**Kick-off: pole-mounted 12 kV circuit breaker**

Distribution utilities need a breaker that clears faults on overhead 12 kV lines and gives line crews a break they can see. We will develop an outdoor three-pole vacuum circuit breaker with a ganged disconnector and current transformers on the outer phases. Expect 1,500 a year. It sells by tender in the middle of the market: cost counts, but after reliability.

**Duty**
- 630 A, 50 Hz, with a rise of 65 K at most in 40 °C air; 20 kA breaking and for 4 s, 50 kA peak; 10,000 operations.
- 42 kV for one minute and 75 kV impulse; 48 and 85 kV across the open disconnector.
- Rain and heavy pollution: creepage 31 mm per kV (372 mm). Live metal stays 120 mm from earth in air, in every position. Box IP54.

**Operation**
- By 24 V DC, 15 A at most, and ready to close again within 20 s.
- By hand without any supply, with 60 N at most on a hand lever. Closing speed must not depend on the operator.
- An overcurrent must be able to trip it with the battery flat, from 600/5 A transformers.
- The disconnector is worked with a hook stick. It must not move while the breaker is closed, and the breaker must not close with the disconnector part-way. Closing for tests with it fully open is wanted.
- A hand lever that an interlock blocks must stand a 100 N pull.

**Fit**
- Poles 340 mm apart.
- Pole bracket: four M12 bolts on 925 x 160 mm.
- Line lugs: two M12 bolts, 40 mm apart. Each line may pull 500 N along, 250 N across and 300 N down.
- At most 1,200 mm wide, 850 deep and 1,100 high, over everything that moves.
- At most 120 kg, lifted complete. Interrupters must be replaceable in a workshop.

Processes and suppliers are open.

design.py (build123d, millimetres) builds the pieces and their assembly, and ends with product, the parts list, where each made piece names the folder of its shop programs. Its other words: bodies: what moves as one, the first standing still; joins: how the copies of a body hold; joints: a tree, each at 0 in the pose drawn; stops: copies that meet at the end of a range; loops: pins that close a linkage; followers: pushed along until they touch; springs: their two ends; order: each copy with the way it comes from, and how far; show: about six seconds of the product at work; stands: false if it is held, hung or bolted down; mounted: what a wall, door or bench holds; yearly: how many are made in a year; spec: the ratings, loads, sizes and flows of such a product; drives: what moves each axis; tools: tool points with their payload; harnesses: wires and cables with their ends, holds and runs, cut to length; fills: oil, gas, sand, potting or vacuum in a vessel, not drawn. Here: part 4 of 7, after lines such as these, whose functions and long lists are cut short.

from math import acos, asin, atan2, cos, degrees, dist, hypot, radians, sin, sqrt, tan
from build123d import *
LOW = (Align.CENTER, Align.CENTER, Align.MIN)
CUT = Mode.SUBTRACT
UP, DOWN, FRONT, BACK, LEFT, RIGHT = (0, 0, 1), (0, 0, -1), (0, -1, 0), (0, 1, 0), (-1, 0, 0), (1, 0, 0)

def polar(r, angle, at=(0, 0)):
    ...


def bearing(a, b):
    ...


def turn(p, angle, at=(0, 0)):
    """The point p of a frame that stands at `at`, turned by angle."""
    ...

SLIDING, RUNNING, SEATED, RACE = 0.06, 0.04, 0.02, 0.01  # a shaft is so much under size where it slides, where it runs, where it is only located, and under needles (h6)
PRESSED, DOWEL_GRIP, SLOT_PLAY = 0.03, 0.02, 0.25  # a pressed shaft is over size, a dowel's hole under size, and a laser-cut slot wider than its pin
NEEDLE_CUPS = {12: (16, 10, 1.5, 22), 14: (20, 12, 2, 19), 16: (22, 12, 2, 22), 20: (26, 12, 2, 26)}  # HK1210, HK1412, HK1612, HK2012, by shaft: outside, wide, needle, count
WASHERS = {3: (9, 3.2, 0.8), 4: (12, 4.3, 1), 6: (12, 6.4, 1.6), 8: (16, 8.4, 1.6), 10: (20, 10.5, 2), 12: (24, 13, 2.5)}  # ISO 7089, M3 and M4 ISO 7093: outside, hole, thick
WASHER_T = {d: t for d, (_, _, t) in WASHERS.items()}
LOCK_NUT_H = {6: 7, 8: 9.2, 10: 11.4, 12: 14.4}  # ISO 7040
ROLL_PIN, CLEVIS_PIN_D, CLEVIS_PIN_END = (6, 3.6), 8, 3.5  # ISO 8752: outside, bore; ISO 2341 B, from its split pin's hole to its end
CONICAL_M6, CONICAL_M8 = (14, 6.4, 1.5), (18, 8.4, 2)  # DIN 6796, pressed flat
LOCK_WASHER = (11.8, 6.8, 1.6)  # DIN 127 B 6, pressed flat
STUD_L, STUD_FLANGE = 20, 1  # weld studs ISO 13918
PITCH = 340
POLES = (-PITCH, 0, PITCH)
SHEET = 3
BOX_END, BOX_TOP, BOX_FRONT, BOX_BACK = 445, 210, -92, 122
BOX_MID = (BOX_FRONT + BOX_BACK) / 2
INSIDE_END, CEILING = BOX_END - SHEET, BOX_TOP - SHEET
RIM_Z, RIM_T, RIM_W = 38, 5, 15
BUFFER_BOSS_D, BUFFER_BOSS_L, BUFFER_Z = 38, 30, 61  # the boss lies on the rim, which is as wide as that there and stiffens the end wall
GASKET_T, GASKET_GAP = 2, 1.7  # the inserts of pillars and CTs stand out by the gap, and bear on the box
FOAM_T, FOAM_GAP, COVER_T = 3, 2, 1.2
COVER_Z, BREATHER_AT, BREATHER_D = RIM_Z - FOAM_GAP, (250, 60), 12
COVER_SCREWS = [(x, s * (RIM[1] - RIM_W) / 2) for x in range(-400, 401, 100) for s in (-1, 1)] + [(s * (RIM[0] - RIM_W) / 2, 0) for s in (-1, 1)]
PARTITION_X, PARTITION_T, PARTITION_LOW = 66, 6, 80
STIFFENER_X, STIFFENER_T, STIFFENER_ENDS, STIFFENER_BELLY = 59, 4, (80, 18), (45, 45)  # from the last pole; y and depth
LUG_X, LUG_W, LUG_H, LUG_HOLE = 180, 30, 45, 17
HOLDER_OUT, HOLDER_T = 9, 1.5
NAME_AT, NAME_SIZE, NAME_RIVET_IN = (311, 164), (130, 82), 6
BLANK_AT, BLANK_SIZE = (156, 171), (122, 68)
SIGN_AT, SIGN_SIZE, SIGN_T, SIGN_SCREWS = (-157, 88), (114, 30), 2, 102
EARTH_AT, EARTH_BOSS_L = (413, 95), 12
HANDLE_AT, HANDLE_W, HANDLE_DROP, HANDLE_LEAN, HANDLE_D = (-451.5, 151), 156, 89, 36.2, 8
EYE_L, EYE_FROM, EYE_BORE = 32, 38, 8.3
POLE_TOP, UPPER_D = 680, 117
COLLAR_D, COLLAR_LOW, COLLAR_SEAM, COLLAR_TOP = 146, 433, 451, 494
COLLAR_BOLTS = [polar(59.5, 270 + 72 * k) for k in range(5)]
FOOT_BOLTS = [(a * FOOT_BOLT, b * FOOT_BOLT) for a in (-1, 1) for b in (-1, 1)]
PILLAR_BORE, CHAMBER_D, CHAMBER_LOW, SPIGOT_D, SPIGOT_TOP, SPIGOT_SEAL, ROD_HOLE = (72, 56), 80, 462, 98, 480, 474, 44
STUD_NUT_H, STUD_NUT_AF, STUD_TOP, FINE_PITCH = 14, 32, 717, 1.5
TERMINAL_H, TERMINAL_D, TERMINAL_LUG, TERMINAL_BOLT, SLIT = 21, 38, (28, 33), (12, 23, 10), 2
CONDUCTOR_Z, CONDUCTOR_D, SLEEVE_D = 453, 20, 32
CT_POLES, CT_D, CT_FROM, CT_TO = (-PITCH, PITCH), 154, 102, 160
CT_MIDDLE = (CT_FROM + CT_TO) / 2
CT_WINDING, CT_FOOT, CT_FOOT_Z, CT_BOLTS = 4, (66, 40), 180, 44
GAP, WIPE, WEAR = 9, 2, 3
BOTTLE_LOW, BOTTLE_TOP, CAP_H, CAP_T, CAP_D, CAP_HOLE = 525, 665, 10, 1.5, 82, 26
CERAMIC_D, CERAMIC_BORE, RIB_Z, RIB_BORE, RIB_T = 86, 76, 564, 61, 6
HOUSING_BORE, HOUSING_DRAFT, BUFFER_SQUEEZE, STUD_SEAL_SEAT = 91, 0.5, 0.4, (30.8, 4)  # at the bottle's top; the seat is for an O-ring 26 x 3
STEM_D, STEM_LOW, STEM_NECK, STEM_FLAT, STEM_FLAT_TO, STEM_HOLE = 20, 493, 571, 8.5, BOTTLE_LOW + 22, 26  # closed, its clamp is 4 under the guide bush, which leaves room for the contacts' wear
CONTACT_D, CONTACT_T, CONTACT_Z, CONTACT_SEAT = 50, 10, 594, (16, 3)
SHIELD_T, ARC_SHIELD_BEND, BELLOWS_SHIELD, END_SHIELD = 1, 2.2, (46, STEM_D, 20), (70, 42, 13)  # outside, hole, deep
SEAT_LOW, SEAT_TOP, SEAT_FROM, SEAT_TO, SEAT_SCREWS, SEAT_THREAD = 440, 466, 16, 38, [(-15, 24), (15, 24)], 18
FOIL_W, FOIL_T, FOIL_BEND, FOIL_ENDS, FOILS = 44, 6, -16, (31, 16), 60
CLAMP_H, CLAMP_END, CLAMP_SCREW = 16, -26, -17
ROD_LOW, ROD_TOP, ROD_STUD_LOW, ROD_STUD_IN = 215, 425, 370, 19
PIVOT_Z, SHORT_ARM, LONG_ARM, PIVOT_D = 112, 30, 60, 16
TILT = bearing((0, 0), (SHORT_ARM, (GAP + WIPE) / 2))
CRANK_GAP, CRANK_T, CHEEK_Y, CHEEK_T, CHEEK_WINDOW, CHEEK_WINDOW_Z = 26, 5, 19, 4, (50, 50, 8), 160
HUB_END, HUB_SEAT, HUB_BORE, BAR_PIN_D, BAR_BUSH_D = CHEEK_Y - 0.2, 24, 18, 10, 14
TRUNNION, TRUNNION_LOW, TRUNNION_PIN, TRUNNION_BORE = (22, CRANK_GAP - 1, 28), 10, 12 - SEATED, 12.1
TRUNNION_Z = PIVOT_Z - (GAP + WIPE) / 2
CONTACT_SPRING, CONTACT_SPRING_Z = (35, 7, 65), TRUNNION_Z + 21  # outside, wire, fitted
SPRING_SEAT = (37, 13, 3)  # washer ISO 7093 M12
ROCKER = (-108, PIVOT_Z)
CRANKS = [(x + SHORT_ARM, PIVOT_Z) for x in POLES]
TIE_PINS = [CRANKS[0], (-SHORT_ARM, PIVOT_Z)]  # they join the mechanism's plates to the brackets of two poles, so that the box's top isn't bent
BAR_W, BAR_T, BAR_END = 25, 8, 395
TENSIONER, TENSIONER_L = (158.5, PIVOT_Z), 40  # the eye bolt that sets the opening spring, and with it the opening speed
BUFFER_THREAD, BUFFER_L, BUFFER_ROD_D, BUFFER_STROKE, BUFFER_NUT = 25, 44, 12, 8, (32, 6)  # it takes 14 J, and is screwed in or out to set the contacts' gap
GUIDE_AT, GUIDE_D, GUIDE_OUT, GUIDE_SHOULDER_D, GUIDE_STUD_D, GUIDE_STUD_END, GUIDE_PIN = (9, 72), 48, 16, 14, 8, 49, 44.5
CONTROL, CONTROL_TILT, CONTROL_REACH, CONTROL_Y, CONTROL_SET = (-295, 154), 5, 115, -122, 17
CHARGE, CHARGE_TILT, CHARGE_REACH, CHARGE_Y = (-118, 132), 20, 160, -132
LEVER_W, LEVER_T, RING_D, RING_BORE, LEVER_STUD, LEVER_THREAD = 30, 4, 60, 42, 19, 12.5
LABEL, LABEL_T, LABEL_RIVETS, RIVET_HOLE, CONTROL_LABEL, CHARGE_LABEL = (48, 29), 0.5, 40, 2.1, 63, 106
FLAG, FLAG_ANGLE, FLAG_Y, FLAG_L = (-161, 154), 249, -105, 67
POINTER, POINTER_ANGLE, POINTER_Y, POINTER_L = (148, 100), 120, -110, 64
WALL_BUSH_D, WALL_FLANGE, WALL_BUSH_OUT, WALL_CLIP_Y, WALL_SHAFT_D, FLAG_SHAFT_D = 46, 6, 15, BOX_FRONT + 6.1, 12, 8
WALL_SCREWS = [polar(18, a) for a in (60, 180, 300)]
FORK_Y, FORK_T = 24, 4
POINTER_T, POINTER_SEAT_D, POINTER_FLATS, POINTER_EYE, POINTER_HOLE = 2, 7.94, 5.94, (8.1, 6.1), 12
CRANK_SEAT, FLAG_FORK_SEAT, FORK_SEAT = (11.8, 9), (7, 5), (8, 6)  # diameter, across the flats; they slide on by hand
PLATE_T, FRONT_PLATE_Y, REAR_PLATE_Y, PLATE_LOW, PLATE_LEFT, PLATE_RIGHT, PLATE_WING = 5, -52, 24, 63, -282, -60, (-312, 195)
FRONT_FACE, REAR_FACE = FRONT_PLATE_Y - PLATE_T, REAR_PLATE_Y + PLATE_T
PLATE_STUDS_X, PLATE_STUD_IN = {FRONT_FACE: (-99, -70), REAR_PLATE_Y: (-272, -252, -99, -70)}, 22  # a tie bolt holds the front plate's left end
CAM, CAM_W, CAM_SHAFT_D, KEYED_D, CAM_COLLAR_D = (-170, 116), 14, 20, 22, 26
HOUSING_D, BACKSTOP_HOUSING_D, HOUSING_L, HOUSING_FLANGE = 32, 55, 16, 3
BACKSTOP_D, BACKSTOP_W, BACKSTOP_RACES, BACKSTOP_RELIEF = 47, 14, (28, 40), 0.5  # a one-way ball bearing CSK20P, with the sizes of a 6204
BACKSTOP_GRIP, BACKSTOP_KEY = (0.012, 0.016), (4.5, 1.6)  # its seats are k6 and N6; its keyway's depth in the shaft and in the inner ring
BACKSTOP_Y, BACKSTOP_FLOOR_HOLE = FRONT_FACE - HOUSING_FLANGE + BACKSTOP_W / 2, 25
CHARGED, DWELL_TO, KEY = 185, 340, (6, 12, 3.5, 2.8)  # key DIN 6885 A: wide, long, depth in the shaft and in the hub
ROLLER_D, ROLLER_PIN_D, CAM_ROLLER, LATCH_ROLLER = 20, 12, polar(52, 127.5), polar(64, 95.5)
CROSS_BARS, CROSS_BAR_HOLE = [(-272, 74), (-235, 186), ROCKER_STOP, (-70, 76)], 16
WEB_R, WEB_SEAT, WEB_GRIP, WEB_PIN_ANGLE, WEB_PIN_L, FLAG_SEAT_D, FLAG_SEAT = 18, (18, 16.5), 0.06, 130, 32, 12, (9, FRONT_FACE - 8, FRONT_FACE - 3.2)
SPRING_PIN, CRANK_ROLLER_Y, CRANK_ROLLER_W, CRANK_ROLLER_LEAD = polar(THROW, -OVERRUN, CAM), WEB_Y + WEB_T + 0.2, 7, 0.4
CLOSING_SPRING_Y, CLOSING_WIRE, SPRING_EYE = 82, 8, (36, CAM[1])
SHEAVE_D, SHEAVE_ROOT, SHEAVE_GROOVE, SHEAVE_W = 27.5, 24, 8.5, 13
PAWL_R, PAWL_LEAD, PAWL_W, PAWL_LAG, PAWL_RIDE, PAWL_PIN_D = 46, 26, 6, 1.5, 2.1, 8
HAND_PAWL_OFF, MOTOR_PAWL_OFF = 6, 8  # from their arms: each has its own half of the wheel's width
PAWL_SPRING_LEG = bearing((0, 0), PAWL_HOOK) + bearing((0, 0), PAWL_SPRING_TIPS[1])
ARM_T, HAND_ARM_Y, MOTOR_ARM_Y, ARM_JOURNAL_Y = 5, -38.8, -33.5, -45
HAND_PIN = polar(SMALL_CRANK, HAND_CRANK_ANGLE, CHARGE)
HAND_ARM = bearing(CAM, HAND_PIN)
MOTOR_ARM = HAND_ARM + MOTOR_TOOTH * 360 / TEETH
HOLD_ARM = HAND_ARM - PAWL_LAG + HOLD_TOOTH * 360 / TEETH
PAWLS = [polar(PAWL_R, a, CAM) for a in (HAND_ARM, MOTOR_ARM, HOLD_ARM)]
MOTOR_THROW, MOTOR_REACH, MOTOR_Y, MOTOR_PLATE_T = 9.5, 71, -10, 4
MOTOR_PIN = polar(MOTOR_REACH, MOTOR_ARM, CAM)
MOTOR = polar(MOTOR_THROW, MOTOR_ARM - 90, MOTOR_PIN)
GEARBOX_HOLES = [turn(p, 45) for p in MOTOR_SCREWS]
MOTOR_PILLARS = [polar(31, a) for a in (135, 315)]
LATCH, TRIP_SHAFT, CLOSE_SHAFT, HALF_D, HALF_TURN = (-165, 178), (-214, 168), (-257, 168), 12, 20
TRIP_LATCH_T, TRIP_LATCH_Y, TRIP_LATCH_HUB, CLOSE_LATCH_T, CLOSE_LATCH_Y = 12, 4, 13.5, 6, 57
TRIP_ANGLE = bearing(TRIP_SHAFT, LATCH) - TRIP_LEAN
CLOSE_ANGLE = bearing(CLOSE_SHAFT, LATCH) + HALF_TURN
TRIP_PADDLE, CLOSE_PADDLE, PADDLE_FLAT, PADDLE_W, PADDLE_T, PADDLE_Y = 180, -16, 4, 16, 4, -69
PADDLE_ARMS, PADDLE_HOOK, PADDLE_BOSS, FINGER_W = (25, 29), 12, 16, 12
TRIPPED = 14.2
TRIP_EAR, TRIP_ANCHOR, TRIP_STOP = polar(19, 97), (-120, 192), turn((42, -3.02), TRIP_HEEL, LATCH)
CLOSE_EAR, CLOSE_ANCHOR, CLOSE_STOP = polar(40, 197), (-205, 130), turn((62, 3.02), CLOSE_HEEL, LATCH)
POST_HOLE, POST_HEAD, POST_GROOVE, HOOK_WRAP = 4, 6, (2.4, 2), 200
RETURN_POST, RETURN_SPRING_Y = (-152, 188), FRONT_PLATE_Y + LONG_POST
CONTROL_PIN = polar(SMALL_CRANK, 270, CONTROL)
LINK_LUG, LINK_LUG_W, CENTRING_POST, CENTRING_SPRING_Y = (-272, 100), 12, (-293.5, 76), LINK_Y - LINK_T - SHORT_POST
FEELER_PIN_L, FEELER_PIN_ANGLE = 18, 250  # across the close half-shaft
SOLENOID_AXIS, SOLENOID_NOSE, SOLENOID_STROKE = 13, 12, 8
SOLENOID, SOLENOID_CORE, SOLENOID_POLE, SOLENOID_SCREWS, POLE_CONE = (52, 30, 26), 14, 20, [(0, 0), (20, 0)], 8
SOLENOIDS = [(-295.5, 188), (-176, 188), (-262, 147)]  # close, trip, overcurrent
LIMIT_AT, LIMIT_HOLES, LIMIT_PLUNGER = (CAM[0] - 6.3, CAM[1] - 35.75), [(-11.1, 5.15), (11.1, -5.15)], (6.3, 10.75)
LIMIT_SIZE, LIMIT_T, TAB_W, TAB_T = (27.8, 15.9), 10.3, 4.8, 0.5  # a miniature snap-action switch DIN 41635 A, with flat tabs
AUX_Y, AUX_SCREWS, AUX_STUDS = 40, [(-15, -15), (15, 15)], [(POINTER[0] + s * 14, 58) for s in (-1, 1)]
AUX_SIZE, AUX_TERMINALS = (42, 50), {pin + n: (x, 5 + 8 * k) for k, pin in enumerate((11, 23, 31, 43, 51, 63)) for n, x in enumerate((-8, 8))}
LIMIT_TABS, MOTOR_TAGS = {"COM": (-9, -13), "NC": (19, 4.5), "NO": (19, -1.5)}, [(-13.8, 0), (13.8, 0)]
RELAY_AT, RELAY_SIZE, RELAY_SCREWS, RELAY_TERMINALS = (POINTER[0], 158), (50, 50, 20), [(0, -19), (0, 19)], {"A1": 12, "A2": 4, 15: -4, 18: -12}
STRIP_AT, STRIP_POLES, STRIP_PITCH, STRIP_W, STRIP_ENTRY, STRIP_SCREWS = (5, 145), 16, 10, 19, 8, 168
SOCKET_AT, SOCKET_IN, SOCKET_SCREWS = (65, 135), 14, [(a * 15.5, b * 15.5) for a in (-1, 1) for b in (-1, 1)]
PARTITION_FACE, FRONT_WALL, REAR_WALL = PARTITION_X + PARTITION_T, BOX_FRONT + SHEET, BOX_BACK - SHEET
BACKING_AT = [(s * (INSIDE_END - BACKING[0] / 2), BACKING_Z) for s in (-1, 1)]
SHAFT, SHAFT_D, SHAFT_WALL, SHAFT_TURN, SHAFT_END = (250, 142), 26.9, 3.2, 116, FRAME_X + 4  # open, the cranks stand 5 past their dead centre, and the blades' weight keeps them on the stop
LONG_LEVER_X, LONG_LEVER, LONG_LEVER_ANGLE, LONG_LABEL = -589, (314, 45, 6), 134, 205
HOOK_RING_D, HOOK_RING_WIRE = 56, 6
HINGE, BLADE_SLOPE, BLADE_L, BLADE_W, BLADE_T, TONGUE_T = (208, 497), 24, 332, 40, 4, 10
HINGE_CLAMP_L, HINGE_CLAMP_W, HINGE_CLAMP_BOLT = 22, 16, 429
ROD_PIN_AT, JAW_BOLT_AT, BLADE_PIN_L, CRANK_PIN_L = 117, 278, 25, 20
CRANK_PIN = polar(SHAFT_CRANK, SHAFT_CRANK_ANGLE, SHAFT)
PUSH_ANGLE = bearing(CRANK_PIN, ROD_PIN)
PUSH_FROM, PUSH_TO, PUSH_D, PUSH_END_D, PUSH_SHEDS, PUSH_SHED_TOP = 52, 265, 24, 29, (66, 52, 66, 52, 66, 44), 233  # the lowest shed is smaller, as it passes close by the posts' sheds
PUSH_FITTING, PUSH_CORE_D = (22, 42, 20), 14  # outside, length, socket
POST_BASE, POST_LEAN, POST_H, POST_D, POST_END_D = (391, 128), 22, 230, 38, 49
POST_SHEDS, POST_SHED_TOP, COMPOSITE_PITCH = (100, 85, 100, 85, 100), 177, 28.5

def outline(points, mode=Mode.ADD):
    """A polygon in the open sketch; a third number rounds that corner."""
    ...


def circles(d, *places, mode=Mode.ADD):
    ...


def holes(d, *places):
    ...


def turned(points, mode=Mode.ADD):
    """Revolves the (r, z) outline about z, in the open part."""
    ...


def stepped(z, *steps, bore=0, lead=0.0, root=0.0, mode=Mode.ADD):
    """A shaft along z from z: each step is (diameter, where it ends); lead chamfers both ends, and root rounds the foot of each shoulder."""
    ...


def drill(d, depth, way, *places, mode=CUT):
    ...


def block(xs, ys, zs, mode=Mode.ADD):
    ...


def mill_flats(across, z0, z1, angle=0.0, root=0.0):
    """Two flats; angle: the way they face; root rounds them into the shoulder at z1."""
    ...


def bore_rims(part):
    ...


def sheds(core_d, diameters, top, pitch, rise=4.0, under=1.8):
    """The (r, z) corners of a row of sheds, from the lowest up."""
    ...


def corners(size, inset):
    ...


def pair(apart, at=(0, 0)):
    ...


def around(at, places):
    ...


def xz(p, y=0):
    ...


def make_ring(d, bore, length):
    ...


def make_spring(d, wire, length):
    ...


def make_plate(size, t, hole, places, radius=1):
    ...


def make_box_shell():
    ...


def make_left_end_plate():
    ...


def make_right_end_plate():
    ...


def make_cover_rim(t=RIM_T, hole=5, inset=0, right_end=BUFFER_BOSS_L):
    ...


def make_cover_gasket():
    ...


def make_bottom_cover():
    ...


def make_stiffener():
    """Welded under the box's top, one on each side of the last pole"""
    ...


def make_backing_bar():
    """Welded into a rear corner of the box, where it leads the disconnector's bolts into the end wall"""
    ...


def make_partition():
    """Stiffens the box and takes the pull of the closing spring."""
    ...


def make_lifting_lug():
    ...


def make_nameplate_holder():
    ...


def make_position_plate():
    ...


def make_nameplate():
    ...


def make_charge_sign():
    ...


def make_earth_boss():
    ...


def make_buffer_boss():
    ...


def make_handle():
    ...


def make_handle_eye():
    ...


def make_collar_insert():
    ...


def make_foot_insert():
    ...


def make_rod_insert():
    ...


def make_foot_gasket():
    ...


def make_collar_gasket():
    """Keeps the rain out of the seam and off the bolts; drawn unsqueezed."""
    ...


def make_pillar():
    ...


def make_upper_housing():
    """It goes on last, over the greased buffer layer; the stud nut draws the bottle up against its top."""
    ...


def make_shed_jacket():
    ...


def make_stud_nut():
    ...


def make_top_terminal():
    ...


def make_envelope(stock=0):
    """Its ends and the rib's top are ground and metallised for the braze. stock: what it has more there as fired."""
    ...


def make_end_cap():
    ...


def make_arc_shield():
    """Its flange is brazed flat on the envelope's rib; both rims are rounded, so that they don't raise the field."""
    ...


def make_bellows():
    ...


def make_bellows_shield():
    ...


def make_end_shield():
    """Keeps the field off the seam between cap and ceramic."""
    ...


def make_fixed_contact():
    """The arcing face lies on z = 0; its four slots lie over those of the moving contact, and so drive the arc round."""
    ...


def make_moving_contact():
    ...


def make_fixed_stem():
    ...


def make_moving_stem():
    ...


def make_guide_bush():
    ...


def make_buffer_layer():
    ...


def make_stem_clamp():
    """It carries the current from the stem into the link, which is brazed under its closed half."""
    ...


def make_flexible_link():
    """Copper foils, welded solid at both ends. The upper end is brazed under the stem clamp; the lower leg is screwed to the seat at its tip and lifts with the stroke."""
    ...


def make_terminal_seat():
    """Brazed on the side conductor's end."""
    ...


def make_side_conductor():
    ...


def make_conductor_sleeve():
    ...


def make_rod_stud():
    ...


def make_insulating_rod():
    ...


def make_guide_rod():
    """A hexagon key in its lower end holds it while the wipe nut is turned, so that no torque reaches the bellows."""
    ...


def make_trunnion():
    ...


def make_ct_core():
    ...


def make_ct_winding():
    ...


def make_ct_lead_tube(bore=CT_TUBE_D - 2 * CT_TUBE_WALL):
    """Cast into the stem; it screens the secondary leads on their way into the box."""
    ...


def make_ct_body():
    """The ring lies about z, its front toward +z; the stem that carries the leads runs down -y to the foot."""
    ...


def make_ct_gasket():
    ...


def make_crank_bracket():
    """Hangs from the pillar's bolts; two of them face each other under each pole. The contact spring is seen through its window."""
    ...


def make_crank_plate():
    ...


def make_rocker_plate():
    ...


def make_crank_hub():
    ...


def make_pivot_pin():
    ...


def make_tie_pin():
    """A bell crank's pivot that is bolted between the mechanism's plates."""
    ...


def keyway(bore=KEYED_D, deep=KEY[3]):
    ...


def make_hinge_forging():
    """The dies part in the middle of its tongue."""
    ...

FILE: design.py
def make_hinge_clamp():
    """Along z, on the side conductor; its tongue carries the blades."""
    high, wide = HINGE[1] - CONDUCTOR_Z, (-HINGE_CLAMP_L, HINGE_CLAMP_L)
    with BuildPart() as clamp:
        add(make_hinge_forging())
        for s in (-1, 1):
            block((s * TONGUE_T / 2, s * TONGUE_T), (SLEEVE_D / 2, 2 * high), wide, CUT)
        drill(10.1, TONGUE_T, RIGHT, (-TONGUE_T / 2, high, 0))
        drill(CONDUCTOR_D, 2 * HINGE_CLAMP_L, UP, (0, 0, wide[0]))
        block((-SLIT / 2, SLIT / 2), (0, -high), wide, CUT)
        drill(9, HINGE_CLAMP_W, RIGHT, (-HINGE_CLAMP_W / 2, HINGE_CLAMP_BOLT - CONDUCTOR_Z, 0))
    return clamp.part


def make_blade():
    w = BLADE_W / 2
    with BuildPart() as blade:
        with BuildSketch():
            Circle(w)
            outline([(0, -w), (BLADE_L, -w, 4), (BLADE_L, w, 4), (0, w)])
            holes(10.1, (0, 0), (JAW_BOLT_AT, 0))
            holes(8.1, (ROD_PIN_AT, 0))
        extrude(amount=BLADE_T)
    return blade.part


def make_blade_spacer():
    return make_ring(15, 10.2, TONGUE_T - 0.4)  # keeps the open blades apart


def make_rod_fitting():
    d, length, socket = PUSH_FITTING
    with BuildPart() as fitting:
        stepped(0, (d, length - socket), (d - 3, length))
        drill(PUSH_CORE_D, socket, DOWN, (0, 0, length))
        drill(8, 18, UP, (0, 0, 0))
    return fitting.part


PUSH_ENDS = (PUSH_FROM - 4, PUSH_TO + 4)


def make_rod_core():
    floor = PUSH_FITTING[1] - PUSH_FITTING[2]
    with BuildPart() as core:
        stepped(PUSH_ENDS[0] + floor, (PUSH_CORE_D, PUSH_ENDS[1] - floor))
    return core.part


def make_rod_sheds():
    r, end, core = PUSH_D / 2, PUSH_END_D / 2, PUSH_CORE_D / 2
    d, length, socket = PUSH_FITTING
    room = [(d / 2, 4), (d / 2, length - socket), (d / 2 - 1.5, length - socket), (d / 2 - 1.5, length), (core, length)]
    with BuildPart() as housing:
        turned([(end, PUSH_FROM, 1.5), (end, PUSH_FROM + 24, 2), (r, PUSH_FROM + 28, 2), *sheds(PUSH_D, PUSH_SHEDS, PUSH_SHED_TOP, COMPOSITE_PITCH, 7, 1.5)[:-1],
                (end, PUSH_SHED_TOP + 9, 2), (end, PUSH_TO, 1.5), *[(a, PUSH_ENDS[1] - b) for a, b in room], *[(a, PUSH_ENDS[0] + b) for a, b in room[::-1]]])
    return housing.part


# ---------------------------------------------------------------- standard parts and bought units
HEXAGON = {3: (5.5, 2, 2.4), 4: (7, 2.8, 3.2), 5: (8, 3.5, 4.7), 6: (10, 4, 5.2), 8: (13, 5.3, 6.8), 10: (16, 6.4, 8.4), 12: (18, 7.5, 10.8)}  # across flats, head, nut


def hexagon(across, high):
    corner = across / sqrt(3)
    with BuildSketch() as section:
        RegularPolygon(corner, 6)
    extrude(section.sketch, high)
    edge = (corner + 0.1 - across / 2) * tan(radians(30))
    turned([(0, 0), (across / 2 - 0.1, 0), (corner + 0.1, edge), (corner + 0.1, high - edge), (across / 2 - 0.1, high), (0, high)], Mode.INTERSECT)


def make_bolt(d, length):
    with BuildPart() as bolt:
        hexagon(*HEXAGON[d][:2])
        stepped(-length, (d, 1), lead=0.6)
    return bolt.part


def make_nut(d, across=None, high=None):
    with BuildPart() as nut:
        hexagon(across or HEXAGON[d][0], high or HEXAGON[d][2])
        drill(d, 30, UP, (0, 0, 0))
    return nut.part


def make_washer(d):
    return make_ring(*WASHERS[d])


def make_lock_nut(d):
    (across, _, steel), high = HEXAGON[d], LOCK_NUT_H[d]
    with BuildPart() as nut:
        hexagon(across, steel)
        turned([(0, steel), (0.47 * across, steel), (0.47 * across, high, 1.5), (0, high)])
        drill(d, high, UP, (0, 0, 0))
    return nut.part


def make_cap_screw(d, length):
    head, key = {3: (5.5, 2.5), 6: (10, 5), 8: (13, 6)}[d]
    with BuildPart() as screw:
        stepped(-length, (d, 0), (head, d), lead=0.4)
        with BuildSketch(Plane.XY.offset(d)):
            RegularPolygon(key / sqrt(3), 6)
        extrude(amount=-0.55 * d, mode=CUT)
    return screw.part


def make_pan_screw(d, length):
    head, high = {3: (5.6, 2.4), 4: (8, 3.1)}[d]
    with BuildPart() as screw:
        turned([(0, -length), (d / 2, -length), (d / 2, 0), (head / 2, 0), (head / 2, high, 0.6 * high), (0, high)])
        with BuildSketch(Plane.XY.offset(high)):
            Rectangle(d, d / 5)
            Rectangle(d / 5, d)
        extrude(amount=-high / 2, mode=CUT)
    return screw.part


def make_eye_bolt(d, length, eye, wide):
    """DIN 444: the eye lies about z, the shank runs along x."""
    with BuildPart() as bolt:
        Cylinder(eye / 2, wide)
        drill(d, length, RIGHT, (0, 0, 0), mode=Mode.ADD)
        drill(d + 0.05, wide, UP, (0, 0, -wide / 2))
    return bolt.part


def make_rivet(d, grip):
    r, high = 0.875 * d, 0.6 * d
    with BuildPart() as rivet:
        with BuildSketch(Plane.XZ):
            with BuildLine():
                TangentArc((0, high), (r, 0), tangent=(1, 0))
                Polyline((r, 0), (d / 2, 0), (d / 2, -grip), (r, -grip))
                TangentArc((0, -grip - high), (r, -grip), tangent=(1, 0))
                Line((0, -grip - high), (0, high))
            make_face()
        revolve(axis=Axis.Z)
    return rivet.part


def make_dowel(d, length):
    with BuildPart() as dowel:
        stepped(0, (d, length), lead=0.4)
    return dowel.part


def make_weld_stud(d=8):
    with BuildPart() as stud:
        stepped(0, (d + 1, STUD_FLANGE), (d, STUD_L))
    return stud.part


def make_set_screw(d, length):
    with BuildPart() as screw:
        stepped(-length, (d, 0), lead=0.6)
        with BuildSketch():
            RegularPolygon(d / 2 / sqrt(3), 6)
        extrude(amount=-0.7 * d, mode=CUT)
    return screw.part


def make_grommet(hole, bore, lips, panel):
    with BuildPart() as grommet:
        stepped(-2, (lips, 0), (hole, panel), (lips, panel + 2), bore=bore, lead=1)
    return grommet.part


def make_clevis_pin(length):
    with BuildPart() as pin:
        stepped(-length, (CLEVIS_PIN_D, 0), (14, 3), lead=0.8)
        drill(2, 10, BACK, (0, -5, CLEVIS_PIN_END - length))
    return pin.part


def make_split_pin(d, length, eye_h, longer, spreads, grip=8):
    """ISO 1234, of half-round wire, as fitted."""
    gap = 0.01 * d
    r, h = d / 2 + gap, eye_h - d
    foot = (h * h + gap * gap - r * r) / d
    x, z = (foot + gap) * r / (foot + r), foot * h / (foot + r)
    with BuildPart() as pin:
        for s, leg_l, spread in zip((1, -1), (length + longer, length), spreads):
            with BuildSketch() as section:
                Circle(d / 2)
                with Locations((s * (gap - d), 0)):
                    Rectangle(2 * d, 2 * d, mode=CUT)
            knee = polar(d, 180 + spread, (gap + d, -grip))
            tip = polar(leg_l - grip - d * radians(spread), spread - 90, knee)
            with BuildLine(Plane.XZ) as leg:
                Line((s * gap, 0), (s * gap, -grip))
                TangentArc((s * gap, -grip), (s * knee[0], knee[1]), tangent=(0, -1))
                Line((s * knee[0], knee[1]), (s * tip[0], tip[1]))
            sweep(section.sketch, path=leg.line)
        with BuildLine(Plane.XZ) as eye:
            rise = TangentArc((-gap, 0), (-x, z), tangent=(0, 1))
            loop = TangentArc((-x, z), (x, z), tangent=rise % 1)
            TangentArc((x, z), (gap, 0), tangent=loop % 1)
        sweep(section.sketch, path=eye.line)
    return pin.part


def make_clip(groove, d, t):
    with BuildPart() as clip:
        stepped(0, (d, t), bore=groove)
        block((-groove / 6, groove / 6), (0, -d), (0, t), CUT)
    return clip.part


def make_lock_washer():
    d, bore, t = LOCK_WASHER
    with BuildPart() as washer:
        stepped(0, (d, t), bore=bore)
        with Locations(Location((d / 2, 0, t / 2), (30, 0, 0))):
            Box(d / 2, 0.4, 4 * t, mode=CUT)
    return washer.part


def make_needle_cup(shaft):
    d, wide, needle, _ = NEEDLE_CUPS[shaft]
    r, race, lip, z = (d + DOWEL_GRIP) / 2, shaft / 2 + needle, shaft / 2 + 0.2 * needle, wide / 2
    wall = d / 2 - race
    with BuildPart() as cup:
        turned([(lip, -z), (r, -z, 0.8 * wall), (r, z, 0.8 * wall), (lip, z), (lip, z - wall), (race, z - wall), (race, wall - z), (lip, wall - z)])
    return cup.part


def make_needles(shaft):
    d, wide, needle, count = NEEDLE_CUPS[shaft]
    middle, room = (shaft + needle) / 2, wide - (d - shaft - 2 * needle)
    with BuildPart() as needles:
        stepped(0.1 - room / 2, (2 * middle + 0.5 * needle, room / 2 - 0.1), bore=2 * middle - 0.4 * needle)  # the cage
        with PolarLocations(middle, count):
            Cylinder(needle / 2 - 0.01, room - 0.4 * needle - 0.6)
    return needles.part


def make_backstop_outer_ring():
    (inner, outer), z = BACKSTOP_RACES, BACKSTOP_W / 2
    with BuildPart() as ring:
        stepped(-z, (BACKSTOP_D, z), bore=outer, lead=0.8)
        stepped(BACKSTOP_RELIEF - z, (outer, z - BACKSTOP_RELIEF), bore=inner + SEATED)
    return ring.part


def make_backstop_inner_ring():
    with BuildPart() as ring:
        stepped(-BACKSTOP_W / 2, (BACKSTOP_RACES[0], BACKSTOP_W / 2), bore=CAM_SHAFT_D)
        chamfer(bore_rims(ring), 0.8)
        with BuildSketch():
            outline(keyway(CAM_SHAFT_D, BACKSTOP_KEY[1]))
        extrude(amount=BACKSTOP_W / 2, both=True, mode=CUT)
    return ring.part


def make_breather():
    with BuildPart() as breather:
        hexagon(17, 4)
        stepped(-10, (BREATHER_D, 4), (11, 5), (16, 7), lead=0.6)
        drill(6, 15, UP, (0, 0, -10))
        for way in (RIGHT, BACK):
            drill(0.8, 12, way, Vector(0, 0, 4.5) - Vector(way) * 6)
    return breather.part


def make_o_ring(bore, cord):
    with BuildPart() as ring:
        Torus((bore + cord) / 2, cord / 2)
    return ring.part


def make_flanged_bush(bore, d, length, flange, t):
    with BuildPart() as bush:
        stepped(t - length, (d + 0.04, 0), (flange, t), bore=bore, lead=0.4)
    return bush.part


def make_key():
    with BuildPart() as key:
        with BuildSketch():
            SlotOverall(KEY[1], KEY[0])
        extrude(amount=KEY[0])
        chamfer(key.faces().filter_by(Axis.Z).edges(), 0.4)
    return key.part


def make_buffer():
    with BuildPart() as buffer:
        stepped(-BUFFER_L, (BUFFER_THREAD, 0), lead=1)
        drill(BUFFER_ROD_D + 0.1, 2 * BUFFER_STROKE, DOWN, (0, 0, 0))
    return buffer.part


def make_buffer_rod():
    with BuildPart() as rod:
        stepped(-2 * BUFFER_STROKE, (BUFFER_ROD_D, 0), lead=0.5)
    return rod.part


def make_gearbox():
    with BuildPart() as gearbox:
        stepped(-50, (42, -48), (41.2, -47.5), (42, -9), (41.2, -8.5), (42, 0), lead=0.4)
        stepped(0, (25, 2.5))
        drill(8.2, 10.5, DOWN, (0, 0, 2.5))
        drill(4, 8, DOWN, *[(*p, 0) for p in GEARBOX_HOLES])
    return gearbox.part


def make_motor():
    with BuildPart() as motor:
        turned([(0, -119), (6.7, -119), (6.7, -117), (20.9, -117, 1.25), (20.9, -107), (20.98, -107), (20.98, -66.8), (20.9, -66.8), (20.9, -50), (0, -50)])
        with Locations(*[(*p, -119.5) for p in MOTOR_TAGS]):
            Box(0.5, 3.8, 7)  # terminals
    return motor.part


def make_motor_shaft():
    with BuildPart() as shaft:
        stepped(-8, (8, 22))
        chamfer(shaft.edges().group_by(Axis.Z)[-1], 0.4)
        block((3, 5), (-5, 5), (6, 22), CUT)
    return shaft.part

def pole_cone(x, core, length, mode):
    with Locations(Plane((x, 0, SOLENOID_AXIS), z_dir=RIGHT).location):
        Cone(core / 2, 2, length, align=LOW, mode=mode)


def make_solenoid(frame, core, screws, pole):
    """Its base lies on z = 0; the pin comes out toward +x, through the fixed pole."""
    with BuildPart() as solenoid:
        Box(*frame, align=LOW)
        drill(core + 0.1, frame[0] - pole, RIGHT, (-frame[0] / 2, 0, SOLENOID_AXIS))
        drill(3.1, frame[0], RIGHT, (-frame[0] / 2, 0, SOLENOID_AXIS))
        drill(3, 4, UP, *[(*p, 0) for p in screws])
        pole_cone(frame[0] / 2 - pole, core, POLE_CONE, CUT)
    return solenoid.part


def make_solenoid_plunger(frame, core, pole):
    face = frame[0] / 2 - pole - SOLENOID_STROKE
    with BuildPart() as plunger:
        drill(core, frame[0] - pole + 1, LEFT, (face, 0, SOLENOID_AXIS), mode=Mode.ADD)
        drill(3, frame[0] / 2 + SOLENOID_NOSE - face, RIGHT, (face, 0, SOLENOID_AXIS), mode=Mode.ADD)
        pole_cone(face, core, POLE_CONE, Mode.ADD)
    return plunger.part


def make_limit_switch():
    tab = ((LIMIT_T - TAB_W) / 2, (LIMIT_T + TAB_W) / 2)
    with BuildPart() as switch:
        with BuildSketch():
            RectangleRounded(*LIMIT_SIZE, 1)
            holes(3.1, *LIMIT_HOLES)
        extrude(amount=LIMIT_T)
        drill(3.4, 9, FRONT, (*LIMIT_PLUNGER, LIMIT_T / 2))
        (x, _), *contacts = LIMIT_TABS.values()
        block((x - TAB_T / 2, x + TAB_T / 2), (-7, -15.95), tab)
        for _, y in contacts:
            block((13, 21.9), (y - TAB_T / 2, y + TAB_T / 2), tab)
    return switch.part


def make_limit_plunger():
    with BuildPart() as plunger:
        drill(3.2, 6, FRONT, (*LIMIT_PLUNGER, LIMIT_T / 2), mode=Mode.ADD)
        fillet(plunger.edges().group_by(Axis.Y)[-1], 1)
    return plunger.part


def make_auxiliary_switch():
    side, length = AUX_SIZE
    with BuildPart() as switch:
        with BuildSketch():
            RectangleRounded(side, side, 4)
        extrude(amount=-length)
        drill(8.1, 20, DOWN, (0, 0, 0))
        drill(4, 8, DOWN, *[(*p, 0) for p in AUX_SCREWS])
        drill(3.5, 8, FRONT, *[(x, side / 2, -y) for x, y in AUX_TERMINALS.values()])
    return switch.part


def make_auxiliary_spindle():
    with BuildPart() as spindle:
        stepped(-19, (FORK_SEAT[0] - SLIDING, AUX_Y - FORK_Y))
        mill_flats(FORK_SEAT[1] - SLIDING, AUX_Y - FORK_Y - FORK_T, AUX_Y - FORK_Y)
        drill(4, POINTER_HOLE, DOWN, (0, 0, AUX_Y - FORK_Y))
    return spindle.part


def make_close_relay():
    w, h, t = RELAY_SIZE
    with BuildPart() as relay:
        add(make_plate((w, h), t, 4.3, RELAY_SCREWS, 3))
        drill(3.5, 8, RIGHT, *[(-w / 2, y, t / 2) for y in RELAY_TERMINALS.values()])
        drill(4.5, 4, DOWN, *[(5 - w / 2, y, t) for y in RELAY_TERMINALS.values()])
    return relay.part


def pole_at(k):
    return (k - (STRIP_POLES + 1) / 2) * STRIP_PITCH


def make_terminal_strip():
    poles = [pole_at(k + 1) for k in range(STRIP_POLES)]
    with BuildPart() as strip:
        Box(STRIP_SCREWS + 8, STRIP_W, 4, align=LOW)
        with GridLocations(STRIP_PITCH, 1, STRIP_POLES, 1):
            Box(7, STRIP_W, 15.5, align=LOW)
        drill(3.6, STRIP_W, BACK, *[(x, -STRIP_W / 2, STRIP_ENTRY) for x in poles])
        drill(4.5, 4, DOWN, *[(x, y, 15.5) for x in poles for y in (-4, 4)])
        drill(3.2, 4, UP, *[(*p, 0) for p in pair(STRIP_SCREWS)])
    return strip.part


def make_control_socket():
    with BuildPart() as socket:
        with BuildSketch():
            RectangleRounded(40, 40, 4)
            holes(3.4, *SOCKET_SCREWS)
        extrude(amount=3)
        stepped(-SOCKET_IN, (27.6, 0), (30, 18), lead=0.8)
        drill(25, 12, DOWN, (0, 0, 18))
    return socket.part


# ---------------------------------------------------------------- places
def front(p, y, angle=0):
    """At (x, z) = p, with the piece's z toward the front and its x turned counter-clockwise as seen from there."""
    return Plane(xz(p, y), xz(polar(1, angle)), FRONT).location


def rear(p, y, angle=0):
    return Plane(xz(p, y), xz(polar(1, angle)), BACK).location


def right(p, x, angle=0):
    """At (y, z) = p, with the piece's z toward the right and its x turned from the rear upward."""
    return Plane((x, *p), (0, *polar(1, angle)), RIGHT).location


def left(p, x, angle=0):
    return Plane((x, *p), (0, *polar(1, angle)), LEFT).location


def under(x, y, z):
    return Location((x, y, z), (180, 0, 0))


# Heights count from the feet. These stand on a pole bracket, beside which the disconnector's lever hangs down.
FEET_Z = LONG_LEVER[0] * sin(radians(LONG_LEVER_ANGLE)) + HOOK_RING_D / 2 - SHAFT[1]
FEET = Pos(0, 0, FEET_Z)


def raised(p):
    return (p[0], p[1], p[2] + FEET_Z)


def on_poles(piece, *places, poles=POLES):
    return [FEET * Pos(x, 0, 0) * place * piece for x in poles for place in places or [Location()]]


def at(piece, places):
    return [FEET * place * piece for place in places]


def span(a, ra, b, rb, y):
    """The crowns of a spring's hooks, which lie ra and rb behind the middles of its two posts."""
    return xz(polar(-ra, bearing(a, b), a), y), xz(polar(-rb, bearing(b, a), b), y)


def on_posts(outside, wire, coils, free, a, b, y):
    return outside, wire, coils, free, span(a, (POST_GROOVE[0] + wire) / 2, b, (POST_GROOVE[0] + wire) / 2, y)


PAWL_PLACES = list(zip(PAWLS, (HAND_ARM_Y + HAND_PAWL_OFF, *2 * [MOTOR_ARM_Y + MOTOR_PAWL_OFF]), (HAND_ARM + PAWL_RIDE, MOTOR_ARM + PAWL_RIDE, HOLD_ARM)))
OPENING_ANCHOR = (PITCH - SHORT_ARM, PIVOT_Z)
WEB_PIN_WAY, FEELER_PIN_WAY, MOTOR_ANGLE = xz(polar(1, -WEB_PIN_ANGLE)), xz(polar(1, FEELER_PIN_ANGLE)), bearing(MOTOR, MOTOR_PIN)
TRIP_POST, TRIP_SPRING_Y = turn(TRIP_EAR, TRIPPED, LATCH), (TRIP_LATCH_Y + REAR_PLATE_Y) / 2
CLOSE_POST, CLOSE_SPRING_Y = turn(CLOSE_EAR, 0, LATCH), (REAR_FACE + CLOSE_LATCH_Y - CLOSE_LATCH_T) / 2
PADDLE_HOOKS = [turn((PADDLE_FLAT, s * PADDLE_HOOK), angle, p) for s, angle, p in (
    (1, TRIP_ANGLE + TRIP_PADDLE, TRIP_SHAFT), (-1, CLOSE_ANGLE + CLOSE_PADDLE, CLOSE_SHAFT))]
HOOKED = {  # outside, wire, coils, free length, ends, the bodies at these ends
    "Closing spring": (44, CLOSING_WIRE, 15, 199, span(SPRING_PIN, (SHEAVE_ROOT + CLOSING_WIRE) / 2, SPRING_EYE, 0, CLOSING_SPRING_Y), ("sheave", "frame")),  # 480 to 2,270 N
    "Opening spring": (36, 5.5, 15.5, 147, span(TENSIONER, -0.45, OPENING_ANCHOR, PIVOT_D / 2 + 2.75, 0), ("bar", "frame")),  # 310 to 770 N, and 870 MPa in its hooks
    "Hand return spring": (*on_posts(10, 1.2, 22, 44, HAND_PIN, RETURN_POST, RETURN_SPRING_Y), ("hand lever", "frame")),
    "Centring spring": (*on_posts(7, 0.9, 31, 40, CONTROL_PIN, CENTRING_POST, CENTRING_SPRING_Y), ("control lever", "lockout pawl")),
    "Paddle spring": (7, 0.9, 16, 26, span(PADDLE_HOOKS[0], 0.6, PADDLE_HOOKS[1], 0.6, PADDLE_Y - PADDLE_W / 2 + 1), ("trip half-shaft", "close half-shaft")),  # 12 to 29 N
    "Trip latch spring": (*on_posts(9, 1.4, 18, 40, TRIP_POST, TRIP_ANCHOR, TRIP_SPRING_Y), ("trip latch", "frame")),  # 55 to 80 N
    "Close latch spring": (*on_posts(6, 0.8, 26, 31.5, CLOSE_POST, CLOSE_ANCHOR, CLOSE_SPRING_Y), ("close latch", "frame")),
}


def make_hooked_spring(name):
    d, wire, coils, _, ends, _ = HOOKED[name]
    r, length = (d - wire) / 2, dist(*ends)
    with BuildPart() as hook:
        with BuildLine(Plane.XZ) as path:
            Line((r, 2 * r), (r, r))
            CenterArc((0, r), r, 0, -HOOK_WRAP)
        with BuildSketch(Plane.XY.offset(2 * r)):
            circles(wire - 0.02, (r, 0))
        sweep(path=path.wire())
    with BuildPart() as spring:
        stepped(2 * r - wire / 2, (d, length - 2 * r + wire / 2), bore=d - 2 * wire)
        with Locations(Pos(), Pos(0, 0, length) * Rot(0, 0, 360 * coils) * Rot(180, 0, 0)):
            add(hook.part)
        Cylinder(d, length, align=LOW, mode=Mode.INTERSECT)
    return spring.part


def hooked(name, across=None):
    """across: the way its first hook lies, if not round a post."""
    a, b = (Vector(end) for end in HOOKED[name][4])
    return Plane(a, across or Vector(BACK).cross(b - a), b - a).location * make_hooked_spring(name)


if __name__ == "__main__":
    crank_y, pin_y, blade_x = CRANK_GAP / 2 + CRANK_T, CHEEK_Y + CHEEK_T, TONGUE_T / 2 + BLADE_T
    pivots, wall_shafts, washer_x = [*CRANKS, ROCKER], (CONTROL, CHARGE, POINTER), blade_x + WASHER_T[10]
    control, charge = front(CONTROL, CONTROL_Y, CONTROL_TILT), front(CHARGE, CHARGE_Y, CHARGE_TILT)
    labels = [control * Pos(*p, CONTROL_SET + LEVER_T) for p in pair(2 * CONTROL_LABEL)] + [charge * Pos(CHARGE_LABEL, 0, LEVER_T)]
    long_labels = [left(polar(s * LONG_LABEL, LONG_LEVER_ANGLE, SHAFT), LONG_LEVER_X, LONG_LEVER_ANGLE) for s in (1, -1)]
    pointers = [front(FLAG, FLAG_Y, FLAG_ANGLE), front(POINTER, POINTER_Y, POINTER_ANGLE)]
    fork_faces = [rear(POINTER, -FORK_Y), front(POINTER, FORK_Y)]
    wall_screws = [front(p, BOX_FRONT - WALL_FLANGE) for shaft in wall_shafts for p in around(shaft, WALL_SCREWS)]
    solenoids = [front(SOLENOIDS[0], FRONT_FACE), front(SOLENOIDS[1], FRONT_FACE, 180), rear(SOLENOIDS[2], FRONT_PLATE_Y)]
    pawl_seats = [rear(p, y, a + PAWL_SPRING_LEG) for p, y, a in PAWL_PLACES]
    studs = [(under(x, y + PLATE_STUD_IN, CEILING), PLATE_T) for y, row in PLATE_STUDS_X.items() for x in row]
    studs += [(under(*p, CEILING), SHEET) for p in AUX_STUDS]
    motor_crank, motor_pillars = front(MOTOR, MOTOR_Y - 10, MOTOR_ANGLE), around(MOTOR, MOTOR_PILLARS)
    ct, ct_bolts = front((0, CONDUCTOR_Z), CT_MIDDLE), pair(CT_BOLTS, (0, CT_FOOT_Z))
    post = Location((0, *POST_BASE), (-POST_LEAN, 0, 0))
    push_rod = Location((0, *CRANK_PIN), (PUSH_ANGLE - 90, 0, 0))
    guide = left(GUIDE_AT, -BOX_END, 180)
    m8_washer, m10_washer, m8_nut, split_pin = make_washer(8), make_washer(10), make_nut(8), make_split_pin(1.75, 16, 4, 2.5, (60, 60))
    m8_conical, terminal_bolt = make_ring(*CONICAL_M8), Pos(0, 0, POLE_TOP + STUD_NUT_H) * right(TERMINAL_BOLT[1:], TERMINAL_BOLT[0])
    clamp_screw = right((CLAMP_SCREW, STEM_LOW + CLAMP_H / 2), FOIL_W / 2)
    squeeze, cover = (GASKET_T - GASKET_GAP) / 2, Pos(0, BOX_MID, COVER_Z - COVER_T)
    rollers, short_pivots = [turn(p, TILT, ROCKER) for p in (CAM_ROLLER, LATCH_ROLLER)], (*CRANKS[1:], OPENING_ANCHOR)
    roller_cups = [rear(p, y) for p in rollers for y in (-7, 7)]
    tie_bolts = [front(p, FRONT_FACE) for p in TIE_PINS] + [rear(p, REAR_FACE) for p in TIE_PINS]
    shaft_cup, backstop = rear(CAM, REAR_FACE + HOUSING_FLANGE - HOUSING_L / 2), front(CAM, BACKSTOP_Y)
    plate_bolts = [rear(p, REAR_FACE) for p in CROSS_BARS + motor_pillars] + [front(p, FRONT_FACE) for p in CROSS_BARS] + [front(p, MOTOR_Y - MOTOR_PLATE_T) for p in motor_pillars]

    assembly = Compound(children=[
        FEET * make_box_shell(),  # Box shell-1
        FEET * make_left_end_plate(),  # Left end plate-1
        FEET * make_right_end_plate(),  # Right end plate-1
        FEET * right((0, 0), PARTITION_X) * make_partition(),  # Partition-1
        *at(make_stiffener(), [right((0, 0), PITCH + s * STIFFENER_X - STIFFENER_T / 2) for s in (-1, 1)]),  # Stiffener
        *at(make_backing_bar(), [front(p, REAR_WALL) for p in BACKING_AT]),  # Backing bar
        FEET * Pos(0, BOX_MID, RIM_Z) * make_cover_rim(),  # Cover rim-1
        FEET * Pos(0, BOX_MID, COVER_Z - (FOAM_T - FOAM_GAP) / 2) * make_cover_gasket(),  # Cover gasket-1
        FEET * cover * make_bottom_cover(),  # Bottom cover-1
        *at(make_bolt(5, 10), [cover * under(*p, 0) for p in COVER_SCREWS]),  # Cover bolt
        FEET * cover * under(*BREATHER_AT, 0) * make_breather(),  # Breather-1
        FEET * cover * Pos(*BREATHER_AT, COVER_T) * make_nut(BREATHER_D, high=6),  # Breather nut-1
        *at(make_lifting_lug(), [Location((s * LUG_X, y, BOX_TOP), (0, 0, a)) for y, a in ((BOX_FRONT + 1, 0), (BOX_BACK - 1, 180)) for s in (-1, 1)]),  # Lifting lug
        FEET * front(NAME_AT, BOX_FRONT) * make_nameplate_holder(),  # Nameplate holder-1
        FEET * front(NAME_AT, BOX_FRONT - HOLDER_OUT) * make_nameplate(),  # Nameplate-1
        *at(make_rivet(3, HOLDER_T + LABEL_T), [front(p, BOX_FRONT - HOLDER_OUT - LABEL_T) for p in around(NAME_AT, corners(NAME_SIZE, NAME_RIVET_IN))]),  # Nameplate rivet
        FEET * front(BLANK_AT, BOX_FRONT) * make_position_plate(),  # Position plate-1
        FEET * front(SIGN_AT, BOX_FRONT) * make_charge_sign(),  # Charge sign-1
        *at(make_pan_screw(3, 8), [front(p, BOX_FRONT - SIGN_T) for p in pair(SIGN_SCREWS, SIGN_AT)]),  # Sign screw
        FEET * front(EARTH_AT, BOX_FRONT) * make_earth_boss(),  # Earth boss-1
        *at(make_washer(12), [front(EARTH_AT, BOX_FRONT - EARTH_BOSS_L - k * WASHER_T[12]) for k in (0, 1)]),  # Earth washer
        FEET * front(EARTH_AT, BOX_FRONT - EARTH_BOSS_L - 2 * WASHER_T[12]) * make_nut(12),  # Earth nut-1
        FEET * front(EARTH_AT, BOX_FRONT - 51) * make_bolt(12, 50),  # Earth bolt-1
        FEET * left((0, BUFFER_Z), INSIDE_END, 180) * make_buffer_boss(),  # Buffer boss-1
        FEET * left((0, BUFFER_Z), BAR_END) * make_buffer(),  # Opening buffer-1
        FEET * left((0, BUFFER_Z), BAR_END) * make_buffer_rod(),  # Buffer rod-1
        FEET * left((0, BUFFER_Z), INSIDE_END - BUFFER_BOSS_L) * make_nut(BUFFER_THREAD, *BUFFER_NUT),  # Buffer nut-1
        *at(make_handle_eye(), [front(HANDLE_AT, BOX_MID - EYE_FROM), rear(HANDLE_AT, BOX_MID + EYE_FROM)]),  # Handle eye
        FEET * Location(xz(HANDLE_AT, BOX_MID), (0, HANDLE_LEAN, 0)) * make_handle(),  # Handle-1
        *at(make_weld_stud(), [place for place, _ in studs]),  # Weld stud
        *at(m8_washer, [place * Pos(0, 0, t) for place, t in studs]),  # Stud washer
        *at(make_lock_nut(8), [place * Pos(0, 0, t + WASHER_T[8]) for place, t in studs]),  # Fixing nut

        *on_poles(make_foot_gasket(), Pos(0, 0, BOX_TOP - squeeze)),  # Foot gasket
        *on_poles(make_pillar()),  # Pillar
        *on_poles(make_foot_insert(), *[Pos(*p, BOX_TOP) for p in FOOT_BOLTS]),  # Foot insert
        *on_poles(make_crank_bracket(), Location(), Rot(0, 0, 180)),  # Crank bracket
        *on_poles(m10_washer, *[under(*p, CEILING - CHEEK_T) for p in FOOT_BOLTS]),  # Foot washer
        *on_poles(make_bolt(10, 30), *[under(*p, CEILING - CHEEK_T - WASHER_T[10]) for p in FOOT_BOLTS]),  # Foot bolt
        *on_poles(make_o_ring(93, 3), Pos(0, 0, SPIGOT_SEAL)),  # Collar seal
        *on_poles(make_collar_gasket()),  # Collar gasket
        *on_poles(make_o_ring(CAP_HOLE, 3), Pos(0, 0, BOTTLE_TOP + STUD_SEAL_SEAT[1] / 2)),  # Stud seal
        *on_poles(make_upper_housing()),  # Upper housing
        *on_poles(make_shed_jacket()),  # Shed jacket
        *on_poles(make_collar_insert(), *[Pos(*p, COLLAR_SEAM) for p in COLLAR_BOLTS]),  # Collar insert
        *on_poles(m8_washer, *[under(*p, COLLAR_LOW) for p in COLLAR_BOLTS]),  # Collar washer
        *on_poles(make_bolt(8, 35), *[under(*p, COLLAR_LOW - WASHER_T[8]) for p in COLLAR_BOLTS]),  # Collar bolt
        *on_poles(make_stud_nut(), Pos(0, 0, POLE_TOP)),  # Stud nut
        *on_poles(make_top_terminal(), Pos(0, 0, POLE_TOP + STUD_NUT_H)),  # Top terminal
        *on_poles(m8_conical, terminal_bolt),  # Terminal washer
        *on_poles(make_bolt(8, 30), terminal_bolt * Pos(0, 0, CONICAL_M8[2])),  # Terminal bolt
        *on_poles(make_envelope()),  # Envelope
        *on_poles(make_end_cap(), Pos(0, 0, BOTTLE_LOW), under(0, 0, BOTTLE_TOP)),  # End cap
        *on_poles(make_arc_shield(), Pos(0, 0, RIB_Z)),  # Arc shield
        *on_poles(make_end_shield(), under(0, 0, BOTTLE_LOW + CAP_T), Pos(0, 0, BOTTLE_TOP - CAP_T)),  # End shield
        *on_poles(make_ring(56, 44, 0.5), under(0, 0, BOTTLE_TOP - CAP_T - SHIELD_T)),  # Getter
        *on_poles(make_fixed_stem()),  # Fixed stem
        *on_poles(make_moving_stem()),  # Moving stem
        *on_poles(make_moving_contact(), under(0, 0, CONTACT_Z)),  # Moving contact
        *on_poles(make_fixed_contact(), Pos(0, 0, CONTACT_Z + GAP)),  # Fixed contact
        *on_poles(make_bellows(), Pos(0, 0, BOTTLE_LOW + CAP_T)),  # Bellows
        *on_poles(make_bellows_shield(), Pos(0, 0, STEM_NECK)),  # Bellows shield
        *on_poles(make_guide_bush(), Pos(0, 0, BOTTLE_LOW)),  # Guide bush
        *on_poles(make_buffer_layer()),  # Buffer layer
        *on_poles(make_stem_clamp(), Pos(0, 0, STEM_LOW)),  # Stem clamp
        *on_poles(m8_conical, clamp_screw),  # Stem clamp washer
        *on_poles(make_cap_screw(8, 45), clamp_screw * Pos(0, 0, CONICAL_M8[2])),  # Stem clamp screw
        *on_poles(make_flexible_link(), Pos(0, 0, SEAT_TOP)),  # Flexible link
        *on_poles(make_ring(*CONICAL_M6), *[Pos(*p, SEAT_TOP + FOIL_T) for p in SEAT_SCREWS]),  # Seat washer
        *on_poles(make_cap_screw(6, 20), *[Pos(*p, SEAT_TOP + FOIL_T + CONICAL_M6[2]) for p in SEAT_SCREWS]),  # Seat screw
        *on_poles(make_terminal_seat()),  # Terminal seat
        *on_poles(make_side_conductor(), rear((0, CONDUCTOR_Z), 0)),  # Side conductor
        *on_poles(make_conductor_sleeve(), rear((0, CONDUCTOR_Z), 0)),  # Conductor sleeve
        *on_poles(make_insulating_rod()),  # Insulating rod
        *on_poles(make_rod_stud()),  # Rod stud
        *on_poles(make_washer(12), under(0, 0, STEM_LOW - FOIL_T)),  # Link washer
        *on_poles(make_nut(12, high=6), under(0, 0, STEM_LOW - FOIL_T - WASHER_T[12])),  # Stud lock nut
        *on_poles(make_rod_insert(), Pos(0, 0, ROD_LOW)),  # Rod insert
        *on_poles(make_guide_rod()),  # Guide rod
        *on_poles(make_spring(*CONTACT_SPRING), Pos(0, 0, CONTACT_SPRING_Z)),  # Contact spring
        *on_poles(make_ring(*SPRING_SEAT), under(0, 0, CONTACT_SPRING_Z), Pos(0, 0, CONTACT_SPRING_Z + CONTACT_SPRING[2])),  # Spring seat
        *on_poles(make_trunnion(), Pos(0, 0, TRUNNION_Z)),  # Trunnion
        *on_poles(make_lock_nut(12), under(0, 0, TRUNNION_Z - TRUNNION_LOW)),  # Wipe nut

        *on_poles(make_ct_body(), ct, poles=CT_POLES),  # CT body
        *on_poles(make_ct_core(), ct, poles=CT_POLES),  # CT core
        *on_poles(make_ct_winding(), ct, poles=CT_POLES),  # CT winding
        *on_poles(make_ct_lead_tube(), ct, poles=CT_POLES),  # CT lead tube
        *on_poles(make_collar_insert(), *[rear(p, BOX_BACK) for p in ct_bolts], poles=CT_POLES),  # CT insert
        *on_poles(make_ct_gasket(), rear((0, CT_FOOT_Z), BOX_BACK - squeeze), poles=CT_POLES),  # CT gasket
        *on_poles(m8_conical, *[front(p, REAR_WALL) for p in ct_bolts], poles=CT_POLES),  # CT washer
        *on_poles(make_bolt(8, 20), *[front(p, REAR_WALL - CONICAL_M8[2]) for p in ct_bolts], poles=CT_POLES),  # CT bolt

        *at(make_crank_plate(), [front(p, y, TILT) for p in CRANKS for y in (-CRANK_GAP / 2, crank_y)]),  # Crank plate
        *at(make_rocker_plate(), [front(ROCKER, y, TILT) for y in (-CRANK_GAP / 2, crank_y)]),  # Rocker plate
        *at(make_crank_hub(), [rear(p, 0) for p in pivots]),  # Crank hub
        *at(make_ring(HUB_BORE + 0.04, PIVOT_D, 15), [place for p in pivots for place in (rear(p, -crank_y), front(p, crank_y))]),  # Hub bush
        *at(make_pivot_pin(), [rear(p, 0) for p in short_pivots]),  # Pivot pin
        *at(make_tie_pin(), [rear(p, 0) for p in TIE_PINS]),  # Tie pin
        *at(m10_washer, tie_bolts),  # Tie washer
        *at(make_bolt(10, 20), [place * Pos(0, 0, WASHER_T[10]) for place in tie_bolts]),  # Tie bolt
